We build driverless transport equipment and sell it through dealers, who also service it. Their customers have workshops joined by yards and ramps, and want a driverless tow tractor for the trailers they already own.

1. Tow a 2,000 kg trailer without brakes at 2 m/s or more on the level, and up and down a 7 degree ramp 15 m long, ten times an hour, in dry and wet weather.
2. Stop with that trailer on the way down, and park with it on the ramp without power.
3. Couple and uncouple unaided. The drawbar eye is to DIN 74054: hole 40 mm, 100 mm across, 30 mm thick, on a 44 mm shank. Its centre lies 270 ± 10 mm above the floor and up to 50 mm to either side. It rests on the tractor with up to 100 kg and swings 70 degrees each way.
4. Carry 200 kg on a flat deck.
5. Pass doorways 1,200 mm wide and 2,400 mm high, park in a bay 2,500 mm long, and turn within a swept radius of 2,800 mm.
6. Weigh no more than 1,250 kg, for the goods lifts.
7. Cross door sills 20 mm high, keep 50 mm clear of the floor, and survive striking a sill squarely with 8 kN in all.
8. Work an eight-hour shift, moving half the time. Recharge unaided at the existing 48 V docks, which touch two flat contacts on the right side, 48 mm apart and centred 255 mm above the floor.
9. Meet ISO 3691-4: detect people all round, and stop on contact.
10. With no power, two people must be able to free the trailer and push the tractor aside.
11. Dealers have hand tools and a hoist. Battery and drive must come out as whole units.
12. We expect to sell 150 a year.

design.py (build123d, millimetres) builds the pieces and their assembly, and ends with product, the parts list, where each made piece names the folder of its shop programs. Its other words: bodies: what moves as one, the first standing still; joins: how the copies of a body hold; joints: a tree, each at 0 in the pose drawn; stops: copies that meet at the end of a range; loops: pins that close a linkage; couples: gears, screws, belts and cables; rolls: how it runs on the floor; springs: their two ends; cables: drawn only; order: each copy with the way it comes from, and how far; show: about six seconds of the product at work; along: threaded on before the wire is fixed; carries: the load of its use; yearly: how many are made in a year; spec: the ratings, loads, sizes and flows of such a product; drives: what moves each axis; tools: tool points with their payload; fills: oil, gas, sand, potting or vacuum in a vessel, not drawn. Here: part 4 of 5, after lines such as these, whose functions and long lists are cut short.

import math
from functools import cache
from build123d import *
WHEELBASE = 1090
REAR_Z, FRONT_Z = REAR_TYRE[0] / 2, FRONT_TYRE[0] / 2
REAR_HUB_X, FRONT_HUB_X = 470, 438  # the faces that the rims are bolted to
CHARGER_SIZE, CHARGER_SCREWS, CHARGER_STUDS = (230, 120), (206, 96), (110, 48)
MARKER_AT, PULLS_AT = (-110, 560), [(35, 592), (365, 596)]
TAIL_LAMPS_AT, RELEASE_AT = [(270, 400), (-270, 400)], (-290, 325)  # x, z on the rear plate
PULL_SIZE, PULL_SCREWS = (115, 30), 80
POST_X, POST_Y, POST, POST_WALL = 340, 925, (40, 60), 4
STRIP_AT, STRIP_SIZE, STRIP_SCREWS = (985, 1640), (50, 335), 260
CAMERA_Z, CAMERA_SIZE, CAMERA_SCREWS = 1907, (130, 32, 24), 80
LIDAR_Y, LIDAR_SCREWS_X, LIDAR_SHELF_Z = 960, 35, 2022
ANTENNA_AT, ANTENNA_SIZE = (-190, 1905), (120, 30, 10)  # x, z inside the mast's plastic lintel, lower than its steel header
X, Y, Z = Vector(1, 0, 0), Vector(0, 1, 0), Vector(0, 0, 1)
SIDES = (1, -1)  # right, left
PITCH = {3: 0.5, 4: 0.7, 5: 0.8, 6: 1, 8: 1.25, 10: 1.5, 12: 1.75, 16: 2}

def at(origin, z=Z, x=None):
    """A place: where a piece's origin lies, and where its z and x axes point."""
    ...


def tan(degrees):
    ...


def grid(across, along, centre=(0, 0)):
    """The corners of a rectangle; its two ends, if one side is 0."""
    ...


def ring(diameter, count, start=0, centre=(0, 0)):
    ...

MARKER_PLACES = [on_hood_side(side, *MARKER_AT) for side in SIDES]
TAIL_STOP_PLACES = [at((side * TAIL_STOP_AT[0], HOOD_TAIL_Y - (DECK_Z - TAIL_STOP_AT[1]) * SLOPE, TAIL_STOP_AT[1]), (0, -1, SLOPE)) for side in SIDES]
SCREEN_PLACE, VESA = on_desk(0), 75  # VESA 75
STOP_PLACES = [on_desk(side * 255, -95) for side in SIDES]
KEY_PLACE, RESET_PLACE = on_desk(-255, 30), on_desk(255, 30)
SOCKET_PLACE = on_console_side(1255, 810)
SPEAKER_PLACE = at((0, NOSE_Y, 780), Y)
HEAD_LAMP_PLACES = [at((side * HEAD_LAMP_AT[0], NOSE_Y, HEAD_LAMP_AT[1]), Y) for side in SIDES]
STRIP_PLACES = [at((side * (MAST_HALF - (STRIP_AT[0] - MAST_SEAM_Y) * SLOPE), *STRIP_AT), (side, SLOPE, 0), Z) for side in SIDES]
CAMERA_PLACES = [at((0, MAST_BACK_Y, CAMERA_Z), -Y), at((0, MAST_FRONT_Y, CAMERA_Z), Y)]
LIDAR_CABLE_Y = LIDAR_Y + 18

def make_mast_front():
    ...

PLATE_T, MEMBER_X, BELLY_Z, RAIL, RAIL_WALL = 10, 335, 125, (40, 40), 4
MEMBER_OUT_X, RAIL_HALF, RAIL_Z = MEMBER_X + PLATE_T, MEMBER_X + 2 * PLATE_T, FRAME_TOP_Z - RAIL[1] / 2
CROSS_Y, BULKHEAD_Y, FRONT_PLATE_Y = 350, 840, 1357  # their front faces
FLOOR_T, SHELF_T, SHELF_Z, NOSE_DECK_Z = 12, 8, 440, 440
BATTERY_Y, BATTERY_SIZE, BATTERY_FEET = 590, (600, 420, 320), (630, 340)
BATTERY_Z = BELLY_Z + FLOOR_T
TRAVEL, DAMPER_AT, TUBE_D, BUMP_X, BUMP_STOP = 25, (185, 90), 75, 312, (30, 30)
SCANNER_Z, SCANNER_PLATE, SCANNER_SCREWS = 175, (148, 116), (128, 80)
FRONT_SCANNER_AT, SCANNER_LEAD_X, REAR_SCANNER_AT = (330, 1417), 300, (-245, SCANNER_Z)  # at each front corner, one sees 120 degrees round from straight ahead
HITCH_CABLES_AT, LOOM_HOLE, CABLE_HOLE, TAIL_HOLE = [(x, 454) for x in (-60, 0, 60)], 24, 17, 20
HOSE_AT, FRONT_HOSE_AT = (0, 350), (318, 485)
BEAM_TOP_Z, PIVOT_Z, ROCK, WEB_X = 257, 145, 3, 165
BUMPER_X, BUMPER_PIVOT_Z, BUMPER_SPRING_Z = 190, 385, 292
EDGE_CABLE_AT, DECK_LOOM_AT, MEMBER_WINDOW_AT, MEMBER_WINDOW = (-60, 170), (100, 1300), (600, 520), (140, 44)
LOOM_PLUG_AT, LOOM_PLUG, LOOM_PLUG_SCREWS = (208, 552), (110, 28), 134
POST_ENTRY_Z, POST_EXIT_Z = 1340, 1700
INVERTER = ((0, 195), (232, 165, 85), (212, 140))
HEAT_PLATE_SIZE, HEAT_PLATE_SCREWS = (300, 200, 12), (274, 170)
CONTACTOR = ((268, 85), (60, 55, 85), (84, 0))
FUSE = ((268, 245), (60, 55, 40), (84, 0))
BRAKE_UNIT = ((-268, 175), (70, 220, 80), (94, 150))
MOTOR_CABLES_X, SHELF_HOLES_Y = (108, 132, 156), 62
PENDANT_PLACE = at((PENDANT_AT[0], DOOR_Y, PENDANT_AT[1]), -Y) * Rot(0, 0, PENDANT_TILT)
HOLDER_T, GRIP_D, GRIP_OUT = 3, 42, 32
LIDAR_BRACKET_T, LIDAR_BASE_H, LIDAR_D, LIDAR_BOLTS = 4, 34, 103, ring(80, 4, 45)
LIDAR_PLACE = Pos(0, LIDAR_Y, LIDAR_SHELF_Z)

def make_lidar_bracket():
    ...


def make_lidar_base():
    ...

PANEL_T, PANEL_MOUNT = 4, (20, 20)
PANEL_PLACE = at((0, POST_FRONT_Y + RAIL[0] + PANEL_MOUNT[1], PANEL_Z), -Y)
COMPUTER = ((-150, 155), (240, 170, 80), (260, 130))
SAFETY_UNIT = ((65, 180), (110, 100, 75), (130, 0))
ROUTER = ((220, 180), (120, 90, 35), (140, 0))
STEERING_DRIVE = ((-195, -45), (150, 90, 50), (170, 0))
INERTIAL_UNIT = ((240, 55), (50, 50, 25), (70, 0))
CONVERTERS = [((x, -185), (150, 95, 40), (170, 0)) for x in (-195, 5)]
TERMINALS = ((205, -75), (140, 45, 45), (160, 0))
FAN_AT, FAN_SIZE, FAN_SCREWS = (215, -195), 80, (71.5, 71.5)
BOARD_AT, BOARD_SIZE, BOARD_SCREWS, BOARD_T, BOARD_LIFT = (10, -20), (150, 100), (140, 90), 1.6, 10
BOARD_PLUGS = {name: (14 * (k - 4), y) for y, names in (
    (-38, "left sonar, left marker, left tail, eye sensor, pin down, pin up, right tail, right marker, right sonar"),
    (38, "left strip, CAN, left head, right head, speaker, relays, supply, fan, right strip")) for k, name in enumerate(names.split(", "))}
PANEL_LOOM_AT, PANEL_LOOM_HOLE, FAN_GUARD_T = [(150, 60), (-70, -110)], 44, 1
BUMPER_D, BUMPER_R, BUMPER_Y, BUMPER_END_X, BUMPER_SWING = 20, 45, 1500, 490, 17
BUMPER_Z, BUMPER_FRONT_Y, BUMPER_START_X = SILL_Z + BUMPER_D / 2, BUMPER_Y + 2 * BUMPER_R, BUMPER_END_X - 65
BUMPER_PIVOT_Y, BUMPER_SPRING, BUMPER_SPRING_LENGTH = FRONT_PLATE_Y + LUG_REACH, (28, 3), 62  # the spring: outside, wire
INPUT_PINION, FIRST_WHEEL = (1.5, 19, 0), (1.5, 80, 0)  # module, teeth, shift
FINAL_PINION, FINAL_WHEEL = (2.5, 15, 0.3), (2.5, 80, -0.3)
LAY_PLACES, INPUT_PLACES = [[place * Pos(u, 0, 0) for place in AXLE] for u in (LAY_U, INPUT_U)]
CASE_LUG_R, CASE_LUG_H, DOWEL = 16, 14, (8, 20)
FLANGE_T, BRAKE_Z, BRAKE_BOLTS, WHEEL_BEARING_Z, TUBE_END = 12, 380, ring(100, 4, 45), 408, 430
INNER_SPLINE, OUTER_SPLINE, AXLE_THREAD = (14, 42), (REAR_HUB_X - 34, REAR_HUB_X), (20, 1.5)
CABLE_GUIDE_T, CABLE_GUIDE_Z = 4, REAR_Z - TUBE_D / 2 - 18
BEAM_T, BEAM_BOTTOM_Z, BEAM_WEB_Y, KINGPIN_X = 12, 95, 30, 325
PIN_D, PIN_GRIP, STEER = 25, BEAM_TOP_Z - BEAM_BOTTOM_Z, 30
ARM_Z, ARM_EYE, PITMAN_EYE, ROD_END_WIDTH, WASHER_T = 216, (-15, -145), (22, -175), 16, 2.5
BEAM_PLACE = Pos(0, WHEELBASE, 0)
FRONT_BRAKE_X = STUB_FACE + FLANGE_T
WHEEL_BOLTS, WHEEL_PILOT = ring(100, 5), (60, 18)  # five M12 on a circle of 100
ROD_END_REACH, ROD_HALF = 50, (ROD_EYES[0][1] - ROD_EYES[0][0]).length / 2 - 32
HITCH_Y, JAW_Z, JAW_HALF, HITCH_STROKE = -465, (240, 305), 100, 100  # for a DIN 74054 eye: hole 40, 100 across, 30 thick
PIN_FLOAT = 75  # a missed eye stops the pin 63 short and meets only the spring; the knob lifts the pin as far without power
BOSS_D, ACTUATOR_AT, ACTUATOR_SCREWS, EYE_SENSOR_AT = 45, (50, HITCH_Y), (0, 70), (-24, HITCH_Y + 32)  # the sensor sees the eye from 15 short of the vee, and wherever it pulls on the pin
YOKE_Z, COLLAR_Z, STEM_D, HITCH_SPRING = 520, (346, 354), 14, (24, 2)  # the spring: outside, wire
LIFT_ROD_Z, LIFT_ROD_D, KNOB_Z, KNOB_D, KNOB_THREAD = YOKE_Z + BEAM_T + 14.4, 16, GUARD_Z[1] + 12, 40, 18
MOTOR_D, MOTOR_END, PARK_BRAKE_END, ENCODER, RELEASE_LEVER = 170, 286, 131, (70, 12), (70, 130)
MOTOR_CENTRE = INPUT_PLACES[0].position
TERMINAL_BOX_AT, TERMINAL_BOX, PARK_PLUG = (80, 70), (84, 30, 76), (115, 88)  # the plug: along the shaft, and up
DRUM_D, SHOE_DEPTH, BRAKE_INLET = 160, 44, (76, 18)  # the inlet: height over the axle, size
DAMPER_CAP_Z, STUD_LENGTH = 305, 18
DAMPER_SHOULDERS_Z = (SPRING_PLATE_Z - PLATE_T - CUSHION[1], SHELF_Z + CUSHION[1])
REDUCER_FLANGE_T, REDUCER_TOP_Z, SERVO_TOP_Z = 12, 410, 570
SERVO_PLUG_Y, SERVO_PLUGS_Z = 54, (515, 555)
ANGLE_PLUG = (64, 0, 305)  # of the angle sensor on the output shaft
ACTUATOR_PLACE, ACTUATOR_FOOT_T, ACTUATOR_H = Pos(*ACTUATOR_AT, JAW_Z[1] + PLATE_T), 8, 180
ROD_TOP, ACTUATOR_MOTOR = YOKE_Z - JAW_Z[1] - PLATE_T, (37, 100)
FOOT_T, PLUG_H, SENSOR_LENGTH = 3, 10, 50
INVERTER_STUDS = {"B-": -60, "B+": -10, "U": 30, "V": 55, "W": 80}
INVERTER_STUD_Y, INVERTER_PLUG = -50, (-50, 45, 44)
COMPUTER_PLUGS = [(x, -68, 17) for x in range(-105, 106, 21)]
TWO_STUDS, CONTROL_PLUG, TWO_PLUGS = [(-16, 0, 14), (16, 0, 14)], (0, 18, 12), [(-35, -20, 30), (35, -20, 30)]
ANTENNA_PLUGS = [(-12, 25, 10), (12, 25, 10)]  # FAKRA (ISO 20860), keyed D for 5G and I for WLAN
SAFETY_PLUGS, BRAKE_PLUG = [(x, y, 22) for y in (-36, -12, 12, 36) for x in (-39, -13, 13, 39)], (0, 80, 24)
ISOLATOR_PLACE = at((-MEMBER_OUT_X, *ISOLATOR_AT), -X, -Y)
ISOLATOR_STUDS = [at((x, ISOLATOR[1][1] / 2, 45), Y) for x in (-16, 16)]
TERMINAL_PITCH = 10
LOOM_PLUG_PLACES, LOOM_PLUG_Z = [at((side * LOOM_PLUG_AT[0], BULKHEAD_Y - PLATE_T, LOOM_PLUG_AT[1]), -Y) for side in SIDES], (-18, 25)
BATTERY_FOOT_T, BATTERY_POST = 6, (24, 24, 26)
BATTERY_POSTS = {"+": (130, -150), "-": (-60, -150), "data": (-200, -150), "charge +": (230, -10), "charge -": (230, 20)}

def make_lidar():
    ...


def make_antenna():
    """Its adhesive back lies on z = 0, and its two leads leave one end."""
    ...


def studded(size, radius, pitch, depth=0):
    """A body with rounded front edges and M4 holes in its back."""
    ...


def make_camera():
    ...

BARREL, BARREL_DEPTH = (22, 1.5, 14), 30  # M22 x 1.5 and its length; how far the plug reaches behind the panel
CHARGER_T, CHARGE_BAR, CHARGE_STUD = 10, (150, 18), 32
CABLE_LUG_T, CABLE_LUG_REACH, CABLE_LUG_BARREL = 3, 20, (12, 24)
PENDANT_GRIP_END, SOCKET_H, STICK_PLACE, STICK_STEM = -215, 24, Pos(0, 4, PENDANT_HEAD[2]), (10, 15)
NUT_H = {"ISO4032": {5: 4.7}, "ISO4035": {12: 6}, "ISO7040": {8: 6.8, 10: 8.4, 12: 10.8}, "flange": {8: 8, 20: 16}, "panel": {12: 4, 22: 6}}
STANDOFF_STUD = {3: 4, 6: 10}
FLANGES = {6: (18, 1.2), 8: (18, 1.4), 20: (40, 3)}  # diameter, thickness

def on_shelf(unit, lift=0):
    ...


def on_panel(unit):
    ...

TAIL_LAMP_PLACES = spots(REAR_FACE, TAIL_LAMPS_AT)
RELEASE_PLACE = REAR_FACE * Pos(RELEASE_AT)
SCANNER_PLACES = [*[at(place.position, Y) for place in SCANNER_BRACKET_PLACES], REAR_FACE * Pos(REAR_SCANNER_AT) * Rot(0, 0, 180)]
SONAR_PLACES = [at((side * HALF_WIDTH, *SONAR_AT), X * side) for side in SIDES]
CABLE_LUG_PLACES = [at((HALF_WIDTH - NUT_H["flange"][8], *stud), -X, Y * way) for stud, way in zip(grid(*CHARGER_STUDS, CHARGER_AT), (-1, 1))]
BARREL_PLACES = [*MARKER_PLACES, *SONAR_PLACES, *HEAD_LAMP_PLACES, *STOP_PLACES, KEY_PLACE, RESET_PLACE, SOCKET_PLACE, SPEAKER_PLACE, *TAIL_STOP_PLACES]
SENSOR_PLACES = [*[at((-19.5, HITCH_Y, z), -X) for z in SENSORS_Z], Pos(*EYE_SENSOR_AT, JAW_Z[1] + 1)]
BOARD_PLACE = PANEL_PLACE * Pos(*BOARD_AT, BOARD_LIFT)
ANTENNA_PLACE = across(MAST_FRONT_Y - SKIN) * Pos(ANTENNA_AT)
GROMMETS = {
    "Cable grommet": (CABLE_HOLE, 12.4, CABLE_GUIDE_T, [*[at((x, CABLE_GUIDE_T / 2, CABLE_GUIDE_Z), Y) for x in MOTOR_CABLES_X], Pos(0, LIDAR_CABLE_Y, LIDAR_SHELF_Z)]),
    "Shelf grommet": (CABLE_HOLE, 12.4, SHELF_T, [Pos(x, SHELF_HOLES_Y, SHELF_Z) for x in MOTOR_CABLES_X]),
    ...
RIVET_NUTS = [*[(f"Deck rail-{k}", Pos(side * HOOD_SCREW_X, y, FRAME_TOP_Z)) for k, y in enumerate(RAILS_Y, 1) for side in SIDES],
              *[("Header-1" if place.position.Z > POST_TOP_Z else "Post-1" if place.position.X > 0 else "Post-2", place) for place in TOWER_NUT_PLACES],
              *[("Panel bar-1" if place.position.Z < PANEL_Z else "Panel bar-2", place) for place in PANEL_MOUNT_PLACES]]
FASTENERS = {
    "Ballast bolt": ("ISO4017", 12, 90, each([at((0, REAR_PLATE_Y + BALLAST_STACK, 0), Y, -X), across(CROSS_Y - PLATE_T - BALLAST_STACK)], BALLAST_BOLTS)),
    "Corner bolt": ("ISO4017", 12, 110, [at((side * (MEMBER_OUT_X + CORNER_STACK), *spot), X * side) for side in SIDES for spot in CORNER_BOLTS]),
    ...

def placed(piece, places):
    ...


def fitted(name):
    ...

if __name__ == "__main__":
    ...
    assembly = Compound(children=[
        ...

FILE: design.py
        make_mast_front(),  # Mast front-1
        ANTENNA_PLACE * make_antenna(),  # Antenna-1
        *fitted("Mast screw"),  # Mast screw
        *placed(make_camera(), CAMERA_PLACES),  # Camera
        *fitted("Camera screw"),  # Camera screw
        *placed(studded((STRIP_SIZE[1], STRIP_SIZE[0], 9), 20, (STRIP_SCREWS, 0)), STRIP_PLACES),  # Lamp strip
        *fitted("Strip screw"),  # Strip screw
        at((0, 0, 0), X) * make_lidar_bracket(),  # Lidar bracket-1
        *fitted("Bracket screw"),  # Bracket screw
        LIDAR_PLACE * make_lidar_base(),  # Lidar base-1
        LIDAR_PLACE * Pos(0, 0, LIDAR_BASE_H) * make_lidar(),  # Lidar-1
        *fitted("Lidar screw"),  # Lidar screw
    ])


def cable(d, *corners, finish="black rubber", bend=3.2):
    """A cable through these corners, bent at so many diameters. A body's name holds for the corners after it."""
    body, points = "frame", []
    for corner in corners:
        if isinstance(corner, str):
            body = corner
        else:
            points.append((body, Vector(corner)))
    ways = [(b - a).normalized() for (_, a), (_, b) in zip(points, points[1:])]
    through = [(*points[0], ways[0])]
    for (body, corner), before, after in zip(points[1:], ways, ways[1:]):
        tangent = bend * d * tan(before.get_angle(after) / 2)
        through += [(body, corner - before * tangent, before), (body, corner + after * tangent, after)] if tangent > 1 else [(body, corner, (before + after).normalized())]
    return {"d": d, "finish": finish, "through": [[body, [round(v, 2) for v in point], [round(v, 4) for v in way]] for body, point, way in through + [(*points[-1], ways[-1])]]}


def shelf_plug(unit, plug, lift=0):
    return (on_shelf(unit, lift) * Pos(*plug[:2], unit[1][2] + PLUG_H)).position


def inverter_plug(x, y):
    return shelf_plug(INVERTER, (x, y), HEAT_PLATE_SIZE[2])


def battery_post(name, beside=0):
    """Its top, or one of its sides."""
    x, y = BATTERY_POSTS[name]
    return Vector(x + beside * BATTERY_POST[0] / 2, BATTERY_Y + y, BATTERY_Z + BATTERY_SIZE[2] + BATTERY_POST[2] / (2 if beside else 1))


def panel_plug(unit, plug, aside=0):
    return (on_panel(unit) * Pos(plug[0] + aside, plug[1], unit[1][2] + PLUG_H)).position


def computer(k):
    return panel_plug(COMPUTER, COMPUTER_PLUGS[k])


def safety(k, aside=0):
    return panel_plug(SAFETY_UNIT, SAFETY_PLUGS[k], aside)


def terminal(k, row=-1):
    return (on_panel(TERMINALS) * Pos(TERMINAL_PITCH * (k - 6.5), 12 * row, TERMINALS[1][2])).position


def board(name):
    return (BOARD_PLACE * Pos(*BOARD_PLUGS[name], BOARD_T)).position


def moved(point, x=None, y=None, z=None):
    return Vector(point.X if x is None else x, point.Y if y is None else y, point.Z if z is None else z)


def arch(start, end, z, end_z=None):
    return start, moved(start, z=z), moved(end, z=end_z or z), end


def into(place, depth=BARREL_DEPTH, lead=20):
    """The last two corners, from behind a panel."""
    return [(place * Pos(0, 0, -z)).position for z in (depth + lead, depth)]


# Looms lie in three layers in front of the control panel, and in lanes over the battery.
HIGH_Y, LOOM_Y, PATCH_Y, BEHIND_PANEL_Y, LANE_Z, LANE_TOP_Z = 872, 886, 900, 1060, LOOM_PLUG_AT[1], 690
PLUG_ROOM = 50  # in front of a socket, for the plug and the bend of its lead


def patch(start, end):
    y = HIGH_Y if min(start.Y, end.Y) < PATCH_Y + PLUG_ROOM else PATCH_Y
    elbow = [moved(start, y=y, z=end.Z)] if min(abs(start.X - end.X), abs(start.Z - end.Z)) > 42 else []
    return start, moved(start, y=y), *elbow, moved(end, y=y), end


def off_panel(start):
    return start, moved(start, y=min(LOOM_Y, max(start.Y - PLUG_ROOM, HIGH_Y)))


def aft(d, start, x, y, *onward, finish="black rubber"):
    """Two cables: down the panel to the plug in the bulkhead, and from the plug back along lane x as far as y, and onward."""
    _, front = off_panel(start)
    ahead, astern = [(x, BULKHEAD_Y - PLATE_T - z, LANE_Z) for z in LOOM_PLUG_Z]
    return cable(d, start, front, moved(front, x=x, z=LANE_TOP_Z), moved(front, x=x, z=LANE_Z), ahead, finish=finish), cable(d, astern, (x, y, LANE_Z), *onward, finish=finish)


def fore(start, hole, k):
    """Through one of the panel's two holes, in its k-th place."""
    _, front = off_panel(start)
    spot = (PANEL_PLACE * Pos(ring(26, 10, 0, PANEL_LOOM_AT[hole])[k])).position
    return start, front, moved(spot, y=front.Y), moved(spot, y=BEHIND_PANEL_Y)


def aloft(start, side, k, y):
    """Up the panel and the post, and out of the post's front as far as y."""
    _, front = off_panel(start)
    x, z = side * (POST_X + 7 * k), POST_ENTRY_Z
    return (start, front, moved(front, z=z - 60), (side * (POST_X - 75), POST_Y + 7 * k, z), (x, POST_Y + 7 * k, z), (x, POST_Y + 7 * k, POST_EXIT_Z), (x, y, POST_EXIT_Z))


def antenna_lead(plug, k, y, aside):
    """From the router up the left post, and up the mast's leg at y."""
    end, riser = (ANTENNA_PLACE * Pos(-ANTENNA_SIZE[0] / 2, aside, ANTENNA_SIZE[2] / 2)).position, 20 - POST_X
    return cable(3, *aloft(panel_plug(ROUTER, plug), -1, k, y), (riser, y, 1780), (riser, y, end.Z), end - X * 25, end, bend=5)


def to_hitch(d, start, lane, x, *onward, finish="black rubber"):
    return aft(d, start, lane, -170, (x, -262, HITCH_CABLES_AT[0][1]), *onward, finish=finish)


def to_isolator(k, x):
    """From x through the left side member's window, and down onto a stud."""
    stud = (ISOLATOR_PLACE * ISOLATOR_STUDS[k] * Pos(0, 0, PLUG_H)).position
    return moved(stud, x=x, z=MEMBER_WINDOW_AT[1]), moved(stud, z=MEMBER_WINDOW_AT[1]), stud


def motor_cable(stud, x):
    riser = MOTOR_CENTRE.Y + TERMINAL_BOX_AT[0] + 27
    return cable(12, stud, moved(stud, z=586), (x, SHELF_HOLES_Y, 586), (x, SHELF_HOLES_Y, 340), (x, 220, 340), "rear axle", (x, 220, CABLE_GUIDE_Z), (x, riser, CABLE_GUIDE_Z),
                 (x, riser, TERMINAL_BOX_Z[0]), finish=ORANGE)


def brake_hose(side, port_x, *across_frame):
    port_y, x, inlet_z = BRAKE_UNIT[0][1] - BRAKE_UNIT[1][1] / 2, side * (BRAKE_Z - 8), REAR_Z + BRAKE_INLET[0]
    lane = side * (MEMBER_OUT_X + 17)
    return cable(8, (port_x, port_y, SHELF_Z + 30), *across_frame, (lane, *HOSE_AT), (lane, 110, HOSE_AT[1]), "rear axle", (x, 110, inlet_z), (x, BRAKE_INLET[1] / 2, inlet_z))


def front_brake_hose(side, port_x, word):
    """It runs forward outside the side member, and comes down over the kingpin, so that steering only twists it."""
    port_y, lane, (y, z) = BRAKE_UNIT[0][1] + BRAKE_UNIT[1][1] / 2, side * (MEMBER_OUT_X + 29), FRONT_HOSE_AT
    riser, inlet_y = side * (KINGPIN_X - 8), WHEELBASE + BRAKE_INLET[0]
    return cable(8, (port_x, port_y, z), (port_x, y, z), (lane, y, z), (lane, 970, z), (lane, 1010, 402), (side * KINGPIN_X, WHEELBASE, 402),
                 f"{word} knuckle", (riser, inlet_y, 320), (riser, inlet_y, FRONT_Z), (side * (FRONT_BRAKE_X - 20), inlet_y, FRONT_Z))


def charge_cable(post, lug, finish):
    end, z = (lug * Pos(CABLE_LUG_REACH, 0, CABLE_LUG_BARREL[1])).position, MEMBER_WINDOW_AT[1]
    return cable(10, post, moved(post, x=268), moved(post, x=310, z=z), moved(post, x=402, z=z), moved(end, x=402), end, finish=finish)


RED, ORANGE, DATA, SAFE = "red rubber", "orange rubber", "grey rubber", "yellow rubber"
STUD = {name: inverter_plug(x, INVERTER_STUD_Y) for name, x in INVERTER_STUDS.items()}
COMMAND, ENABLE, SENSOR, PARK = [inverter_plug(INVERTER_PLUG[0] + x, INVERTER_PLUG[1]) for x in (16, 6, -5, -16)]
TERMINAL_BOX_Z = [MOTOR_CENTRE.Z + TERMINAL_BOX_AT[1] + way * TERMINAL_BOX[1] / 2 for way in (-1, 1)]
FUSE_PLUG, COIL_PLUG, MASTER_PLUG = shelf_plug(FUSE, CONTROL_PLUG), shelf_plug(CONTACTOR, CONTROL_PLUG), shelf_plug(BRAKE_UNIT, BRAKE_PLUG)
HITCH_LOOM_Z, SENSOR_BACKS = HITCH_CABLES_AT[0][1], [(place * Pos(0, 0, SENSOR_LENGTH)).position for place in SENSOR_PLACES]
ACTUATOR_LEAD = (ACTUATOR_PLACE * Pos(ACTUATOR_MOTOR[0], 0, ACTUATOR_FOOT_T + ACTUATOR_MOTOR[1])).position
ENCODER_LEAD = MOTOR_CENTRE + (MOTOR_END + ENCODER[1] / 2, 0, ENCODER[0] / 2)
RELEASE_TIP = (INPUT_PLACES[1] * Pos(0, RELEASE_LEVER[1] - 6, PARK_PLUG[0] + 5)).position
ANGLE_LEAD = (BEAM_PLACE * Pos(ANGLE_PLUG)).position
CORD = [(300, 831, 895), (410, 831, 785), (522, 840, 748), (514, 990, 750), (514, 1150, 792), (510, 1260, 812)]

# Rails
#   48 V: battery (51.2 V, 280 Ah, 300 A peak) - 250 A fuse - contactor - inverter, and back through the isolator, in 35 mm2; 110 A rated.
#         The 40 A fuse feeds the terminal rail, whose key relay feeds the steering drive (20 A) and both converters.
#         The charging plate reaches the battery's own charge port in 25 mm2, 100 A; the bars are dead until the charger docks.
#   24 V: converter, 16 A: safety controller, scanners, vehicle board, master cylinder, hitch actuator, lamps, fan.
#   12 V: converter, 16 A: computer, router, lidar, cameras, screen, inertial unit.
# Drivers and inputs
#   Traction motor: inverter U, V, W (three orange cables); its sensor bearing and thermistor, and the parking brake: inverter plug.
#   The computer commands the inverter and reads its odometry over CAN; it has CAN to steering drive, vehicle board, battery and master cylinder too,
#   and a data link to the safety controller.
#   Drum brakes: four hoses from the master cylinder, front and rear on two circuits. Steering servo and its encoder: steering drive.
#   Hitch actuator: reversing relays on the rail, switched by the vehicle board; hitch sensors and sonars: the board's inputs.
#   Lamps (left and right apart, for turns; tail; head), speaker and fan: the board's outputs. Lidar: router. Cameras, screen and inertial unit: computer.
#   The router stands between the steel panel and the steel door, so two coaxial leads take 5G and WLAN to the antenna in the mast.
#   Four stop buttons, reset, pendant, three scanners, contact edge, the motor's safety encoder and the steering's angle sensor: safety controller.
#   It picks the scanners' fields by speed and angle. On a trip it drops the contactor's coil, the inverter's enable, the feed of the hitch relays,
#   and the master cylinder's stop input, which applies all four drums; the 24 V rail stays up.
#   The steering drive holds its angle against the front drums' pull, and loses its enable only once the tractor stands (stop category 1, IEC 60204-1).
CABLES = [
    cable(12, *arch(battery_post("+"), shelf_plug(FUSE, TWO_STUDS[1]), 573), finish=RED),
    cable(12, *arch(shelf_plug(FUSE, TWO_STUDS[0]), shelf_plug(CONTACTOR, TWO_STUDS[1]), 575), finish=RED),
    cable(12, *arch(shelf_plug(CONTACTOR, TWO_STUDS[0]), STUD["B+"], 604), finish=RED),
    cable(12, battery_post("-", -1), moved(battery_post("-", -1), x=-125), *to_isolator(0, -270)),
    cable(12, STUD["B-"], moved(STUD["B-"], z=586), (-285, 380, 568), (-285, 440, 568), (-285, 510, MEMBER_WINDOW_AT[1]), *to_isolator(1, -285)),
    *[motor_cable(STUD[phase], x) for phase, x in zip("UVW", MOTOR_CABLES_X)],
    *[charge_cable(battery_post(name, 1), lug, finish) for name, lug, finish in zip(("charge +", "charge -"), CABLE_LUG_PLACES, (RED, "black rubber"))],
    # rear axle
    cable(6, SENSOR, moved(SENSOR, z=566), (-100, 170, 566), (-100, 8, 566), (-100, 8, 410), "rear axle", (110, 8, 410), (110, -95, 410), (110, -95, TERMINAL_BOX_Z[1]), finish=DATA),
    cable(6, PARK, moved(PARK, z=566), (-PARK_PLUG[0], 180, 566), (-PARK_PLUG[0], -20, 566), (-PARK_PLUG[0], -20, 430), "rear axle",
          (-PARK_PLUG[0], MOTOR_CENTRE.Y, 430), (-PARK_PLUG[0], MOTOR_CENTRE.Y, MOTOR_CENTRE.Z + PARK_PLUG[1])),
    brake_hose(1, -255, (-255, 22, SHELF_Z + 30), (-255, 22, 385), (220, 22, 385), (290, *HOSE_AT)),
    brake_hose(-1, -285, (-285, 0, SHELF_Z + 30), (-285, *HOSE_AT)),
    *aft(5, safety(11), 199, 0, (ENCODER_LEAD.X, -80, 480), "rear axle", moved(ENCODER_LEAD, z=430), ENCODER_LEAD, finish=SAFE),
    cable(5, "rear axle", RELEASE_TIP, moved(RELEASE_TIP, x=RELEASE_AT[0]), "frame", *into(RELEASE_PLACE, lead=70), bend=12),  # the parking brake's Bowden cable
    front_brake_hose(1, -255, "right"),
    front_brake_hose(-1, -285, "left"),
    # shelf and battery
    *aft(6, terminal(13), 246, 330, moved(FUSE_PLUG, z=LANE_Z - 10), FUSE_PLUG, finish=RED),
    *aft(6, terminal(0), -160, STUD["B-"].Y, STUD["B-"] + (-7, 0, -4)),
    *aft(5, safety(3), 236, 150, moved(COIL_PLUG, z=LANE_Z + 4), COIL_PLUG, finish=SAFE),
    *aft(5, safety(0), -170, 320, (ENABLE.X, 290, 566), moved(ENABLE, z=566), ENABLE, finish=SAFE),
    *aft(6, computer(9), -248, 360, (COMMAND.X, 305, 574), moved(COMMAND, z=574), COMMAND, finish=DATA),
    *aft(5, safety(10), -240, 330, moved(MASTER_PLUG - X * 8, z=LANE_Z + 6), MASTER_PLUG - X * 8, finish=SAFE),
    *aft(5, terminal(1), battery_post("data").X, battery_post("data").Y, battery_post("data"), finish=DATA),
    *aft(6, terminal(2), -230, 330, moved(MASTER_PLUG, z=LANE_Z), MASTER_PLUG),
    # hitch and tail
    *to_hitch(6, terminal(12), 190, 60, (60, -405, HITCH_LOOM_Z), moved(ACTUATOR_LEAD, y=-430, z=HITCH_LOOM_Z), moved(ACTUATOR_LEAD, z=HITCH_LOOM_Z), ACTUATOR_LEAD),
    *to_hitch(4, board("pin down"), -180, -57, (-57, -412, HITCH_LOOM_Z), moved(SENSOR_BACKS[0], x=-92, z=410), moved(SENSOR_BACKS[0], x=-92), SENSOR_BACKS[0], finish=DATA),
    *to_hitch(4, board("pin up"), 181, -63, (-63, -405, HITCH_LOOM_Z), moved(SENSOR_BACKS[1], x=-92, y=-430), moved(SENSOR_BACKS[1], x=-92), SENSOR_BACKS[1], finish=DATA),
    *to_hitch(4, board("eye sensor"), 172, 0, (0, -400, HITCH_LOOM_Z), moved(SENSOR_BACKS[2], z=410), SENSOR_BACKS[2], finish=DATA),
    *[lead for side, place in zip(SIDES, TAIL_STOP_PLACES) for lead in aft(5, safety(13, 5 * side), side * 224, -230, *into(place), finish=SAFE)],
    *aft(6, safety(1), -190, -250, (-198, -330, 470), (-198, -330, REAR_SCANNER_AT[1]), *into(SCANNER_PLACES[2], 0, 45), finish=SAFE),
    *[lead for word, side, place in zip(("right", "left"), SIDES, TAIL_LAMP_PLACES)
      for lead in aft(4, board(f"{word} tail"), side * 208, -230, *into(place, lead=30))],
    *[lead for word, side, place in zip(("right", "left"), SIDES, MARKER_PLACES)
      for lead in aft(4, board(f"{word} marker"), side * 216, -30, (side * 300, MARKER_AT[0], 606), (side * 385, MARKER_AT[0], 606), *into(place))],
    *[lead for word, side, place in zip(("right", "left"), SIDES, SONAR_PLACES)
      for lead in aft(4, board(f"{word} sonar"), side * 256, 720, (side * 300, 650, MEMBER_WINDOW_AT[1]), (side * 400, 650, MEMBER_WINDOW_AT[1]), *into(place), finish=DATA)],
    # on the control panel
    *[cable(6, *patch(terminal(4 + 2 * j + k), panel_plug(unit, plug)), finish=(RED, "blue rubber")[k]) for j, unit in enumerate(CONVERTERS) for k, plug in enumerate(TWO_PLUGS)],
    cable(6, *patch(terminal(3), panel_plug(STEERING_DRIVE, TWO_PLUGS[1], 10)), finish=RED),
    cable(4, *patch(safety(5, 8), panel_plug(STEERING_DRIVE, TWO_PLUGS[1])), finish=SAFE),
    cable(5, *patch(safety(9), terminal(11, 1)), finish=SAFE),
    *[cable(5, *patch(terminal(k, 1), end), finish="blue rubber") for k, end in (
        (0, board("relays")), (1, board("supply")), (2, computer(8)), (3, safety(2)), (12, panel_plug(ROUTER, TWO_PLUGS[1], 7)))],
    *[cable(5, *patch(computer(k), end), finish=DATA) for k, end in (
        (1, panel_plug(STEERING_DRIVE, TWO_PLUGS[1], -10)), (3, board("CAN")), (4, terminal(4, 1)), (5, panel_plug(INERTIAL_UNIT, (0, 0))), (6, panel_plug(ROUTER, TWO_PLUGS[0])),
        (10, safety(8)))],
    cable(4, *patch(board("fan"), (PANEL_PLACE * Pos(FAN_AT[0] - FAN_SIZE / 2 + 1, FAN_AT[1] + 25, 25)).position)),
    # steering servo, with a loop for the beam's rock
    *[cable(d, *fore(panel_plug(STEERING_DRIVE, TWO_PLUGS[0], aside), 1, k), (aside, WHEELBASE + reach, 720), "front beam", (0, WHEELBASE + reach, z), (0, WHEELBASE + SERVO_PLUG_Y, z), finish=finish)
      for d, aside, k, reach, z, finish in ((7, -7, 7, 130, SERVO_PLUGS_Z[0], ORANGE), (5, 7, 8, 105, SERVO_PLUGS_Z[1], DATA))],
    cable(5, *fore(safety(12), 0, 3), moved(ANGLE_LEAD, y=WHEELBASE + 60, z=700), "front beam", moved(ANGLE_LEAD, z=560), ANGLE_LEAD, finish=SAFE),
    # nose and console
    *[cable(6, *fore(safety(k), 0, k - 7), *[(side * (DECK_LOOM_AT[0] + 3), DECK_LOOM_AT[1], z) for z in (520, SCANNER_Z)],
            *[(side * SCANNER_LEAD_X, y, SCANNER_Z) for y in (FRONT_PLATE_Y - 34, FRONT_SCANNER_AT[1])], finish=SAFE) for k, side in zip((14, 15), SIDES)],
    cable(4, *fore(safety(7), 0, 6), *[(4 - DECK_LOOM_AT[0], DECK_LOOM_AT[1], z) for z in (520, 300)], *[(EDGE_CABLE_AT[0], y, EDGE_CABLE_AT[1]) for y in (DECK_LOOM_AT[1], 1400)],
          "bumper", *[(EDGE_CABLE_AT[0], y, BUMPER_Z) for y in (BUMPER_Y - 20, BUMPER_FRONT_Y + BUMPER_D / 2)]),
    *[cable(5, *fore(start, hole, k), *into(place), finish=finish) for start, hole, k, place, finish in (
        (safety(4, -5), 0, 1, STOP_PLACES[1], SAFE), (safety(4, 5), 0, 5, STOP_PLACES[0], SAFE), (safety(5), 0, 2, RESET_PLACE, DATA), (safety(6), 0, 9, SOCKET_PLACE, DATA),
        (terminal(8, 1), 0, 4, KEY_PLACE, RED), (board("speaker"), 1, 1, SPEAKER_PLACE, DATA))],
    *[cable(4, *fore(board(f"{word} head"), 1, k), *into(place, lead=140)) for word, k, place in zip(("right", "left"), (0, 5), HEAD_LAMP_PLACES)],
    cable(5, *fore(computer(7), 1, 3), *into(SCREEN_PLACE, 0, 40), finish=DATA),
    # mast
    cable(6, *aloft(panel_plug(ROUTER, TWO_PLUGS[1], -7), 1, 1, LIDAR_CABLE_Y), (POST_X + 18, LIDAR_CABLE_Y, 1780), (POST_X + 18, LIDAR_CABLE_Y, 1920), (0, LIDAR_CABLE_Y, 1920),
          (0, LIDAR_CABLE_Y, LIDAR_SHELF_Z + LIDAR_BASE_H), finish=DATA),
    *[cable(5, *aloft(computer(k), side, -1, y), (side * (POST_X - 20), y, 1780), (side * (POST_X - 20), y, CAMERA_Z), *into(place, 0, abs(y - place.position.Y)), finish=DATA)
      for k, side, y, place in ((0, -1, 990, CAMERA_PLACES[0]), (2, 1, 1000, CAMERA_PLACES[1]))],
    *[cable(4, *aloft(board(f"{word} strip"), side, 0, STRIP_AT[0]), *into(place, 0, 36)) for word, side, place in zip(("right", "left"), SIDES, STRIP_PLACES)],
    antenna_lead(ANTENNA_PLUGS[0], 0.6, 1010, 6),
    antenna_lead(ANTENNA_PLUGS[1], 1.1, 1020, -6),
    # the pendant's cord sags round the right cheek
    cable(14, *into(PENDANT_PLACE * at((0, PENDANT_GRIP_END, GRIP_OUT), Y), 0, 30)[::-1], *CORD, (SOCKET_PLACE * Pos(0, 0, SOCKET_H)).position, bend=5),
]


# ================================================================ the product
def made(names, material, finish):
    return {name: {"folder": name.lower().replace(" ", "_").replace("-", "_"), "material": material, "finish": finish} for name in names.split(", ")}


def bought(name, material, finish, grams, *threads):
    return {"bought": name, "material": material, "finish": finish, "grams": grams, **({"threads": list(threads)} if threads else {})}


def thread(male, d, start, end, centre=(0, 0), pitch=None):
    return {"male": male, "d": d, "pitch": pitch or PITCH[d], "from": [*centre, start], "to": [*centre, end]}


def fastener_entry(kind, d, length):
    if kind.startswith("ISO"):
        return {"bought": f"{kind} M{d}" + (f"x{length}" if length else "")}
    if kind == "standoff":
        return bought(f"hexagon standoff M{d} x {length:g}, male-female", "zinc steel", "zinc steel", round(0.018 * d * d * length, 1), thread(True, d, 0, -STANDOFF_STUD[d]), thread(False, d, length, length - min(2.5 * d, length - 2)))
    if kind == "flange":
        name, grams, pitch = ("prevailing-torque flange nut M20 x 1.5", 70, AXLE_THREAD[1]) if d == 20 else (f"flange nut DIN 6923 M{d}", d - 2, None)
        return bought(name, "zinc steel", "zinc steel", grams, thread(False, d, 0, NUT_H[kind][d], pitch=pitch))
    if kind == "panel":
        material, finish, pitch = ("PA6", "black plastic", BARREL[1]) if d == BARREL[0] else ("brass", "nickel", 1)
        return bought(f"panel nut M{d} x {pitch:g}", material, finish, 3, thread(False, d, 0, NUT_H[kind][d], pitch=pitch))
    return {"tie bolt": bought(f"hexagon bolt ISO 4014 M{d} x {length}", "zinc steel", "zinc steel", 95, thread(True, 8, 35 - length, -length)),
            "plug": bought("screw plug M12 x 1.5 with sealing face", "zinc steel", "zinc steel", 22, thread(True, 12, 0, -length, pitch=1.5)),
            "breather": bought("filler plug M12 x 1.5 with breather valve", "brass", "brass", 28, thread(True, 12, 0, -length, pitch=1.5)),
            "nipple": bought("grease nipple DIN 71412 A M6 x 1", "zinc steel", "zinc steel", 3, thread(True, d, 0, -length)),
            "rivet": bought("flush rivet nut M6, knurled, for a wall of 4", "zinc steel", "zinc steel", 4, thread(False, d, -POST_WALL, -length)),
            "collar": bought(f"button head screw with collar {FLANGES[6][0]}, M{d} x {length}", "zinc steel", "zinc steel", 5.5, thread(True, d, 0, -length))}[kind]


def panel_unit(name, finish, grams):
    return bought(name, "PC", finish, grams, thread(True, BARREL[0], 0, -BARREL[2], pitch=BARREL[1]))


def back_threads(pitch):
    return [thread(False, 4, 0, 7, centre) for centre in grid(*pitch)]


def bearing(piece, name, inner_grams, outer_grams):
    return {f"{piece} {ring_}": bought(name, "bearing steel 100Cr6", "ground steel", grams) for ring_, grams in (("inner", inner_grams), ("outer", outer_grams))}


def n(name, *numbers):
    """Copies by number; the first one, if none is given."""
    return [f"{name}-{k}" for k in numbers or (1,)]


def share(name, part=1, parts=1):
    """The fasteners of a set, or one of its equal parts."""
    count = len(FASTENERS[name][3]) // parts
    return n(name, *range((part - 1) * count + 1, part * count + 1))


def one(names, k=1):
    return [f"{name}-{k}" for name in names.split(", ")]


def both(names):
    return one(names, 1) + one(names, 2)


def joined(how, first, *others):
    return [[first, other, how] for group in others for other in ([group] if isinstance(group, str) else group)]


def put(copies, way=None, travel=60):
    return {"put": [copies] if isinstance(copies, str) else copies, **({"from": [round(v, 5) for v in Vector(way)], "travel": travel} if way is not None else {})}


def outward(place):
    return Plane(place).z_dir


def drive(name, *numbers):
    """Steps that put these fasteners, or all of the set, in along their axes."""
    _, d, length, places = FASTENERS[name]
    ways = {}
    for k in numbers or range(1, len(places) + 1):
        ways.setdefault(tuple(round(v, 5) + 0.0 for v in outward(places[k - 1])), []).append(f"{name}-{k}")
    reach = 2 * d if FASTENERS[name][0] == "standoff" else length + 2 if length else BARREL_DEPTH if name == "Panel nut" else 2 * d
    return [put(copies, way, reach) for way, copies in ways.items()]


def drive_beside(name, numbers, lift, aside):
    """The same for bolts under an overhang: each is brought over its hole from the side."""
    places = FASTENERS[name][3]
    return [{"put": [f"{name}-{k}"], "path": [outward(places[k - 1]) * lift, aside(places[k - 1].position)]} for k in numbers]


def push_in(name):
    _, _, wall, places = GROMMETS[name]
    return [put(f"{name}-{k}", outward(place), wall + 4) for k, place in enumerate(places, 1)]


def group(name, *parts):
    return {"group": name, "steps": [step for part in parts for step in (part if isinstance(part, list) else [part])]}


def through_panel(copy, nut):
    return [put(copy, outward(BARREL_PLACES[nut - 1]), BARREL_DEPTH + 5), *drive("Panel nut", nut)]


WHITE, BLACK, GREY = "#eeeee6", "#232425", "dark grey paint"
MOTOR = "48 V induction traction motor 5 kW, 3000 rpm, 16 N m, 50 N m peak, with sensor bearing, thermistor and two-channel safety encoder"
GEARMOTOR = "48 V servo 750 W with absolute encoder on planetary gearbox 80:1, frame 115, with two-channel angle sensor on its output"
DIFFERENTIAL = "bevel differential gearbox, 1100 N m, splined side gears"
PARK_BRAKE = "spring-applied brake 60 N m, 24 V, bore 19, with hand release"
DRUM_BRAKE = "hydraulic drum brake 160 x 40 with splined drum hub"
FRONT_BRAKE = "hydraulic drum brake 160 x 40 with hat drum for five M12 on 100"
LEAF_PACK = "leaf spring pack, 4 leaves 50 x 5, 560 between bushed eyes, 110 N/mm"
DAMPER = "oil damper with shouldered stud ends and rebound stop, 40 x 290"
ACTUATOR = "electric linear actuator 24 V, 800 N, 30 mm/s, stroke 100, self-locking, flange foot"
ROD_END = "steering rod end SI 12 T/K, tapped M12, PTFE lined"
PENDANT = "hand pendant with joystick, enabling switch and magnet back, 24 V"
# The heads of the covers' screws are painted to match.
HEAD_FINISHES = {name: {"finish": f"{colour} paint"} for name, colour in (("Side screw", WHITE), ("Hood screw", WHITE), ("Door screw", WHITE), ("Mast screw", BLACK))}

PIECES = {
    **made("Right cover, Left cover, Hood, Nose", "ASA", f"{WHITE} plastic"),
    **made("Console, Mast back, Mast front", "ASA", f"{BLACK} plastic"),
    **made("Tower door, Tower cap, Pendant holder", "steel DC01", f"{WHITE} paint"),
    **made("Rear plate", "mild steel S235", f"{WHITE} paint"),
    **made("Side member, Cross member, Bulkhead, Battery floor, Shelf, Nose deck, Nose web, Front plate, Spring lug, Bump bracket, Hanger, Hanger gusset", "structural steel S355", GREY),
    **made("Deck rail, Post, Header, Panel bar, Cover bracket, Console bracket, Scanner bracket, Shackle block, Corner ballast, Rear ballast", "mild steel S235", GREY),
    **made("Axle tube, Tube flange, Brake flange, Spring seat, Cable guide, Spring plate, Beam top, Beam bottom, Beam web, Pivot tube, Knuckle, Knuckle arm, Lidar bracket", "structural steel S355", "black paint"),
    **made("Hitch plate, Upper jaw, Lower jaw, Eye guide, Pin boss, Sensor post, Bumper hoop, Bumper arm", "mild steel S235", "black paint"),
    **made("Hitch guard, Guard lid, Guard front", "steel DC01", "black paint"),
    **made("Shackle link, Yoke", "structural steel S355", "zinc steel"),
    **made("U-bolt, Tie rod, Steering arm, Lift rod", "steel C45", "zinc steel"),
    **made("Front hub", "steel C45", "blackened steel"),
    **made("Half shaft, Stub axle, Kingpin, Hitch pin", "alloy steel 42CrMo4", "steel"),
    **made("Input shaft, Layshaft, First wheel, Final wheel", "case-hardening steel 16MnCr5", "steel"),
    **made("Gear case", "aluminium A356", "aluminium"),
    **made("Heat plate, Lidar base", "aluminium 6061-T6", "aluminium"),
    **made("Deck plate, Rating plate, Code plate", "aluminium 5052-H32", "#9c9c94 paint"),
    **made("Deck sheet", "aluminium 5052-H32", "aluminium"),
    **made("Bush", "phosphor bronze", "bronze"),
    **made("Hitch spring, Bumper spring", "stainless steel 304", "stainless steel"),
    **made("Control panel", "galvanised steel DX51D", "zinc steel"),
    **made("Vehicle board", "FR4", "green plastic"),
    **made("Hub spacer", "steel C45", "steel"),
    **{name: fastener_entry(*entry[:3]) | HEAD_FINISHES.get(name, {}) for name, entry in FASTENERS.items()},
    **bearing("Input bearing", "open deep-groove ball bearing 6204 C3, 20 x 47 x 14", 52, 56),
    **bearing("Layshaft bearing", "open deep-groove ball bearing 6305 C3, 25 x 62 x 17", 110, 120),
    **bearing("Wheel bearing", "deep-groove ball bearing 6206-2RS, 30 x 62 x 16", 98, 102),
    **bearing("Differential bearing", "taper roller bearing 30208, 40 x 80 x 19.75", 280, 140),
    **bearing("Hub bearing", "tapered roller wheel bearing 30205 J2/Q, 25 x 52 x 16.25", 100, 50),
    "Dowel": {"bought": f"ISO2338 {DOWEL[0]}x{DOWEL[1]}"},
    "Rod washer": {"bought": "ISO7089 M12"},
    "Thrust bearing": bought("thrust ball bearing 51105, 25 x 42 x 11", "bearing steel 100Cr6", "ground steel", 56),
    "Input seal": bought("rotary shaft seal 20 x 35 x 7, type A, nbr", "rubber NBR", "black rubber", 10),
    "Hub seal": bought("rotary shaft seal 35 x 52 x 7, type A, nbr", "rubber NBR", "black rubber", 18),
    **{name: bought(f"open grommet for a hole of {hole} in a wall of {wall}", "rubber EPDM", "black rubber", round((hole ** 2 - bore ** 2) * (wall + 4) / 1000, 1)) for name, (hole, bore, wall, _) in GROMMETS.items()},
    "Edge trim": bought("rubber edge trim for a wall of 10, 350 long", "rubber EPDM", "black rubber", 12),
    "Shim": bought("shim ring 70 x 80, from a set of 0.1 to 1 thick", "steel", "steel", 4),
    "Shackle bush": bought("bonded rubber-metal bush 12 x 25, sleeves 50 and 45 long", "steel", "steel", 85),
    "Loom plug": bought("bulkhead connector with latched plug, 36 signal and 4 power poles, 60 V 40 A", "PA6 V0", "grey plastic", 220),
    "Fan guard": bought("finger guard for a fan of 80", "zinc steel", "zinc steel", 20),
    "Circlip": {**bought("internal circlip DIN 472 62 x 2", "spring steel", "blackened steel", 14), "flexible": True},
    "Input key": bought("parallel key DIN 6885 A 6 x 6 x 28", "steel C45", "steel", 8),
    "Layshaft key": bought("parallel key DIN 6885 A 8 x 7 x 28", "steel C45", "steel", 11),
    "Steering key": bought("parallel key DIN 6885 A 10 x 8 x 45", "steel C45", "steel", 27),
    "Differential": bought(DIFFERENTIAL, "ductile iron", "steel", 3200),
    "Side gear": bought(DIFFERENTIAL, "case-hardening steel 16MnCr5", "steel", 250),
    "Motor stator": bought(MOTOR, "steel", "black paint", 21000),
    "Motor rotor": bought(MOTOR, "steel", "steel", 8500),
    "Parking brake": bought(PARK_BRAKE, "steel", "zinc steel", 6000),
    "Parking disc": bought(PARK_BRAKE, "steel", "steel", 600),
    "Brake backplate": bought(DRUM_BRAKE, "steel", "black paint", 1900),
    "Brake drum": bought(DRUM_BRAKE, "cast iron", "black paint", 5000, *[thread(False, 12, REAR_HUB_X, REAR_HUB_X - 14, centre) for centre in WHEEL_BOLTS]),
    "Front backplate": bought(FRONT_BRAKE, "steel", "black paint", 1700),
    "Front drum": bought(FRONT_BRAKE, "cast iron", "black paint", 2400),
    "Brake release": panel_unit("locking pull knob M22 with Bowden cable", "black plastic", 250),
    **{name: bought(LEAF_PACK, "spring steel", "black paint", grams) for name, grams in (("Leaf spring centre", 1100), ("Front leaf spring", 1500), ("Rear leaf spring", 1500))},
    "Damper body": bought(DAMPER, "steel", "black paint", 700, thread(True, 10, DAMPER_SHOULDERS_Z[0], DAMPER_SHOULDERS_Z[0] - STUD_LENGTH)),
    "Damper rod": bought(DAMPER, "steel", "chrome", 300, thread(True, 10, DAMPER_SHOULDERS_Z[1], DAMPER_SHOULDERS_Z[1] + STUD_LENGTH)),
    "Damper cushion": bought("stud mount cushion 32 x 12 with spigot 17", "rubber NR", "black rubber", 11),
    "Damper washer": bought("stud mount washer 10.5 x 32 x 2.5", "zinc steel", "zinc steel", 14),
    "Bump stop": bought("rubber buffer 30 x 30 M8, one stud 20 mm", "rubber NR", "black rubber", 40, thread(True, 8, BUMP_STOP[1], BUMP_STOP[1] + 20)),
    "Reducer case": bought(GEARMOTOR, "steel", "black paint", 4800),
    "Reducer output": bought(GEARMOTOR, "steel", "steel", 3200),
    "Servo stator": bought(GEARMOTOR, "aluminium", "black paint", 2300),
    "Servo rotor": bought(GEARMOTOR, "steel", "steel", 900),
    "Rod end": bought(ROD_END, "zinc steel", "zinc steel", 81, {"male": False, "d": 12, "pitch": PITCH[12], "from": [ROD_END_REACH, 0, 0], "to": [ROD_END_REACH - 22, 0, 0]}),
    "Rod end ball": bought(ROD_END, "bearing steel", "chrome", 26),
    "Rear rim": bought("solid rubber wheel 380 x 110 on a five-spoke rim, 600 kg", "steel", "#dededa paint", 3350),
    "Rear tyre": bought("solid rubber wheel 380 x 110 on a five-spoke rim, 600 kg", "rubber NR", "black rubber", 11000),
    "Front rim": bought("solid rubber wheel 350 x 100 on a five-spoke rim, 450 kg", "steel", "#dededa paint", 3350),
    "Front tyre": bought("solid rubber wheel 350 x 100 on a five-spoke rim, 450 kg", "rubber NR", "black rubber", 8000),
    "Hub cap": bought("grease cap 52 with rubber-coated seat", "steel", "#dededa paint", 55),
    "Hitch actuator": bought(ACTUATOR, "aluminium", "aluminium", 1100),
    "Hitch rod": bought(ACTUATOR, "stainless steel 304", "stainless steel", 250, thread(False, 10, ROD_TOP, ROD_TOP - 22)),
    "Lift knob": bought("ball knob DIN 319 40 M10", "bakelite", "black plastic", 45, thread(False, 10, 0, KNOB_THREAD)),
    "Hitch sensor": bought("inductive sensor M12 x 1, 24 V PNP, 4 mm", "brass", "nickel", 25, thread(True, 12, 0, SENSOR_LENGTH, pitch=1)),
    "Eye sensor": bought("photoelectric sensor M12 x 1, 24 V PNP, background suppression beyond 50 mm", "brass", "nickel", 25, thread(True, 12, 0, SENSOR_LENGTH, pitch=1)),
    "Safety edge": bought("safety contact edge 1050, 8k2, two-channel", "rubber EPDM", "black rubber", 370),
    "Safety scanner": bought("safety laser scanner 275 deg, 24 V 5 W", "aluminium", "#e0b400 paint", 1150),
    "Battery": bought("LiFePO4 battery 51.2 V 280 Ah with BMS, protection, thermistors and switched charge port, steel case", "steel", "#2f4f7a paint", 140000),
    "Inverter": bought("AC traction inverter 48 V 350 A, CAN, with brake and contactor outputs", "aluminium", "black plastic", 3800),
    "Contactor": bought("main contactor 48 V 200 A with pre-charge resistor, 24 V coil", "PBT-GF30", "black plastic", 600),
    "Isolator": bought("battery isolator switch 48 V 250 A", "PBT-GF30", "red plastic", 350),
    "Fuse holder": bought("fuse holder with 250 A traction fuse and 40 A control fuse, 80 V", "PBT-GF30", "grey plastic", 200),
    "Master cylinder": bought("electric tandem brake master cylinder 24 V 120 W, 80 bar, CAN, with stop input", "aluminium", "aluminium", 3200),
    "Panel mount": bought("rubber buffer mount 20 x 20 M6, stud and tapped hole", "rubber NR", "black rubber", 20, thread(True, 6, 0, -12), thread(False, 6, PANEL_MOUNT[1], PANEL_MOUNT[1] - 9)),
    "Navigation computer": bought("fanless navigation computer 12 V 60 W", "aluminium", "aluminium", 3500),
    "Safety controller": bought("two-channel safety controller 24 V 6 W, with encoder inputs and Ethernet", "PC", "yellow plastic", 600),
    "Router": bought("5G and WLAN router with PoE network switch and two FAKRA sockets for an external antenna, 12 V 8 W", "aluminium", "blue paint", 450),
    "Antenna": bought("adhesive-mount 5G and WLAN antenna for plastic walls, two coaxial leads of 2 m with FAKRA plugs", "ASA", "black plastic", 40),
    "Steering drive": bought("servo drive 48 V 20 A, 60 A peak, CAN", "aluminium", "black paint", 700),
    "Inertial unit": bought("inertial measurement unit 12 V 1 W", "aluminium", "orange paint", 80),
    "Converter 24 V": bought("DC/DC converter 48 V to 24 V 400 W", "aluminium", "aluminium", 900),
    "Converter 12 V": bought("DC/DC converter 48 V to 12 V 200 W", "aluminium", "aluminium", 800),
    "Terminal rail": bought("fused terminal blocks, key relay and hitch reversing relays on 35 mm rail, 60 V 40 A", "PA6 V0", "grey plastic", 350),
    "Fan": bought("fan 80 x 25, 24 V 2 W", "PBT-GF30", "black plastic", 80),
    "Charging plate": bought("insulating plate for two charging contact bars, 60 V", "PA6-GF30", "black plastic", 380),
    "Charging bar": bought("contact bar 150 x 18 with two M8 studs, 100 A", "copper", "nickel", 92, *[thread(True, 8, -CHARGER_T, -CHARGE_STUD, centre) for centre in grid(CHARGER_STUDS[0], 0)]),
    "Cable lug": bought("angled tubular cable lug 25 mm2, M8", "copper", "tin", 22),
    "Ultrasonic sensor": panel_unit("ultrasonic sensor M22, 24 V 0.5 W", "#9c9c94 plastic", 30),
    "Marker lamp": panel_unit("LED side marker lamp 80, amber, 24 V 1 W", "#8f7d2a plastic", 60),
    "Tail lamp": panel_unit("LED tail lamp 70, 24 V 2 W", "#6a1512 plastic", 60),
    "Head lamp": panel_unit("LED head lamp 90, 24 V 6 W", "#f4f4ff plastic", 130),
    "Stop button": panel_unit("mushroom emergency stop with M22 barrel and plug, 24 V, two NC contacts", "red plastic", 60),
    "Key switch": panel_unit("key switch 22 mm, 60 V 3 A", "chrome", 50),
    "Reset button": panel_unit("push button 22 mm, 1 NO, 24 V", "blue plastic", 30),
    "Pendant socket": panel_unit("circular connector M22, 8 poles, 24 V, with plug", "black plastic", 50),
    "Speaker": panel_unit("voice alarm speaker 90, 24 V 5 W", "dark grey plastic", 140),
    "Hood pull": bought("surface pull 115 x 30 with brass inserts", "PA6", "black plastic", 30, *back_threads((PULL_SCREWS, 0))),
    "Screen": bought("10 inch touch screen 12 V 12 W, VESA 75", "aluminium", "#10151c plastic", 1200, *back_threads((VESA, VESA))),
    "Camera": bought("stereo camera 12 V 3 W", "aluminium", "#4a4a50 paint", 130, *back_threads((CAMERA_SCREWS, 0))),
    "Lamp strip": bought("LED status lamp strip 335, 24 V 4 W", "PC", "#ffffff plastic", 140, *back_threads((STRIP_SCREWS, 0))),
    "Lidar": bought("3D lidar, 32 lines, 12 V 10 W", "aluminium", "black plastic", 900, *[thread(False, 6, 0, 12, centre) for centre in LIDAR_BOLTS]),
    "Pendant": bought(PENDANT, "ABS", "#e39a3c plastic", 380),
    "Pendant stick": bought(PENDANT, "ABS", "black plastic", 60),
}

# A leaf pack is one bought spring, drawn as its clamped middle and its two flexing arms
# The shackles swing a few degrees in their bushes, and the thrust bearings' upper rings stay with the beam; both are drawn as fast
BODIES = {
    "frame": n("Side member"),
    "rear axle": [*both("Gear case, Dowel, Input bearing outer, Input seal, Layshaft bearing outer, Differential bearing outer, Shim, Axle tube, Tube flange, Brake flange, Hub seal"),
                  *both("Wheel bearing outer, Circlip, Brake backplate, Spring plate, Damper body, Damper washer, Damper nut"), *one("Cable guide, Motor stator, Parking brake"),
                  *both("Leaf spring centre, Front leaf spring, Rear leaf spring"),
                  *n("Spring seat", 1, 2, 3, 4), *n("U-bolt", 1, 2, 3, 4), *n("Damper cushion", 1, 2, 3, 4), *n("Cable grommet", 1, 2, 3),
                  *[copy for name in ("Case screw", "Case nut", "Drain plug", "Breather plug", "Tube bolt", "Backplate screw", "Motor bolt", "Brake screw", "U-bolt nut") for copy in share(name)]],
    "differential": [*one("Differential, Final wheel"), *both("Differential bearing inner"), *share("Carrier screw")],
    "layshaft": [*one("Layshaft, Layshaft key, First wheel"), *both("Layshaft bearing inner")],
    "motor rotor": [*one("Input shaft, Motor rotor, Parking disc"), *both("Input key, Input bearing inner")],
    "front beam": [*one("Beam top, Beam bottom, Pivot tube, Reducer case, Servo stator"), *both("Beam web, Kingpin"), *n("Bush", 5, 6), *n("Axle nut", 5, 6), "Grease nipple-3", *share("Reducer screw")],
    "steering arm": [*one("Steering arm, Reducer output, Steering key"), *share("Pinch screw"), *[copy for k in (1, 3) for copy in one("Rod end ball, Rod washer, Rod bolt, Rod nut", k)]],
    "servo rotor": n("Servo rotor"),
    "hitch yoke": one("Hitch rod, Yoke, Yoke bolt"),
    "hitch pin": one("Hitch pin, Pin nut, Hitch spring, Lift rod, Lift knob"),
    "bumper": [*one("Bumper hoop, Safety edge"), *both("Bumper arm")],
}
JOINTS = [
    # On its two springs the axle also rolls and winds up a little; here it only rises and falls
    {"name": "suspension", "type": "slide", "on": "frame", "moves": "rear axle", "at": [0, 0, REAR_Z], "axis": Z, "range": [-TRAVEL, TRAVEL]},
    {"name": "drive", "type": "hinge", "on": "rear axle", "moves": "differential", "at": [0, 0, REAR_Z], "axis": -X},
    {"name": "layshaft", "type": "hinge", "on": "rear axle", "moves": "layshaft", "at": LAY_PLACES[0].position, "axis": -X},
    {"name": "motor", "type": "hinge", "on": "rear axle", "moves": "motor rotor", "at": MOTOR_CENTRE, "axis": -X},
    {"name": "beam rock", "type": "hinge", "on": "frame", "moves": "front beam", "at": [0, WHEELBASE, PIVOT_Z], "axis": Y, "range": [-ROCK, ROCK]},
    {"name": "steering", "type": "hinge", "on": "front beam", "moves": "steering arm", "at": [0, WHEELBASE, ARM_Z], "axis": Z, "range": [-STEER, STEER]},
    {"name": "servo", "type": "hinge", "on": "front beam", "moves": "servo rotor", "at": [0, WHEELBASE, REDUCER_TOP_Z], "axis": Z},
    {"name": "hitch lift", "type": "slide", "on": "frame", "moves": "hitch yoke", "at": [*ACTUATOR_AT, YOKE_Z], "axis": Z, "range": [0, HITCH_STROKE]},
    {"name": "pin float", "type": "slide", "on": "hitch yoke", "moves": "hitch pin", "at": [0, HITCH_Y, YOKE_Z], "axis": Z, "range": [0, PIN_FLOAT]},
    {"name": "bumper swing", "type": "hinge", "on": "frame", "moves": "bumper", "at": [0, BUMPER_PIVOT_Y, BUMPER_PIVOT_Z], "axis": -X, "range": [0, BUMPER_SWING]},
]
COUPLES = [
    {"follows": "layshaft", "drive": "drive", "ratio": -FINAL_WHEEL[1] / FINAL_PINION[1], "between": ["Layshaft-1", "Final wheel-1"]},
    {"follows": "motor", "drive": "layshaft", "ratio": -FIRST_WHEEL[1] / INPUT_PINION[1], "between": ["Input shaft-1", "First wheel-1"]},
    {"follows": "servo", "drive": "steering", "ratio": 80, "between": ["Servo rotor-1", "Reducer output-1"], "unit": True},
]

JOINS = [
    # MAG welds of the chassis
    *[join for k in (1, 2) for join in joined("weld", f"Side member-{k}", one("Battery floor, Cross member, Bulkhead, Rear plate, Shelf"), both("Deck rail"), f"Bump bracket-{k}", n("Cover bracket", *range(5 * k - 4, 5 * k - 1)))],
    *joined("weld", "Cross member-1", "Battery floor-1", n("Spring lug", 1, 2, 3, 4)), *joined("weld", "Rear plate-1", both("Shackle block")),
    *joined("weld", "Bulkhead-1", both("Nose web"), "Nose deck-1"), *joined("weld", "Front plate-1", both("Nose web, Scanner bracket"), n("Spring lug", 5, 6, 7, 8)),
    *joined("weld", "Side member-1", n("Cover bracket", 11, 12, 13, 14)),
    *joined("weld", "Nose deck-1", both("Nose web, Post"), "Front plate-1", n("Cover bracket", 4, 9)),
    *joined("weld", "Post-1", "Header-1", both("Panel bar"), "Cover bracket-5", n("Console bracket", 3, 4)),
    *joined("weld", "Post-2", "Header-1", both("Panel bar"), "Cover bracket-10", n("Console bracket", 1, 2)),
    # MAG welds of the axles and the hitch
    *joined("weld", "Axle tube-1", "Cable guide-1"), *joined("weld", "Hitch plate-1", one("Upper jaw, Lower jaw")),
    *[join for web in both("Beam web") for join in joined("weld", web, one("Beam top, Beam bottom, Pivot tube"))],
    *joined("weld", "Upper jaw-1", one("Eye guide, Pin boss, Sensor post")), *joined("weld", "Lower jaw-1", "Eye guide-1", "Pin boss-2"),
    *joined("weld", "Hanger-1", both("Hanger gusset")), *joined("weld", "Hanger-2", n("Hanger gusset", 3, 4)), *joined("weld", "Bumper hoop-1", both("Bumper arm")),
    # TIG welds in sheet
    *joined("weld", "Hitch guard-1", one("Guard lid, Guard front")), *joined("weld", "Tower door-1", "Pendant holder-1"),
    *joined("press", "Beam bottom-1", both("Kingpin")), *joined("press", "Hanger-2", "Kingpin-3"),
    *joined("press", "Pivot tube-1", n("Bush", 5, 6)), *joined("press", "Gear case-2", both("Dowel")),
    *joined("press", "Input shaft-1", both("Input bearing inner, Input key")), *joined("press", "Layshaft-1", both("Layshaft bearing inner"), "Layshaft key-1"),
    *joined("press", "Differential-1", both("Differential bearing inner")), *joined("press", "Reducer output-1", "Steering key-1"), *joined("clamp", "Steering arm-1", "Reducer output-1"),
    *joined("glue", "Tower door-1", one("Rating plate, Code plate")), *joined("glue", "Bumper hoop-1", "Safety edge-1"), *joined("magnet", "Tower door-1", "Pendant-1"),
    *joined("glue", "Mast front-1", "Antenna-1"),  # by its own pad of acrylic foam adhesive
    *[[tube, f"Rivet nut-{k}", "crimp"] for k, (tube, _) in enumerate(RIVET_NUTS, 1)],
    *joined("press", "Pendant-1", "Pendant stick-1"),  # the stick tilts inside the bought pendant, and is drawn fast
]
LOOPS = []
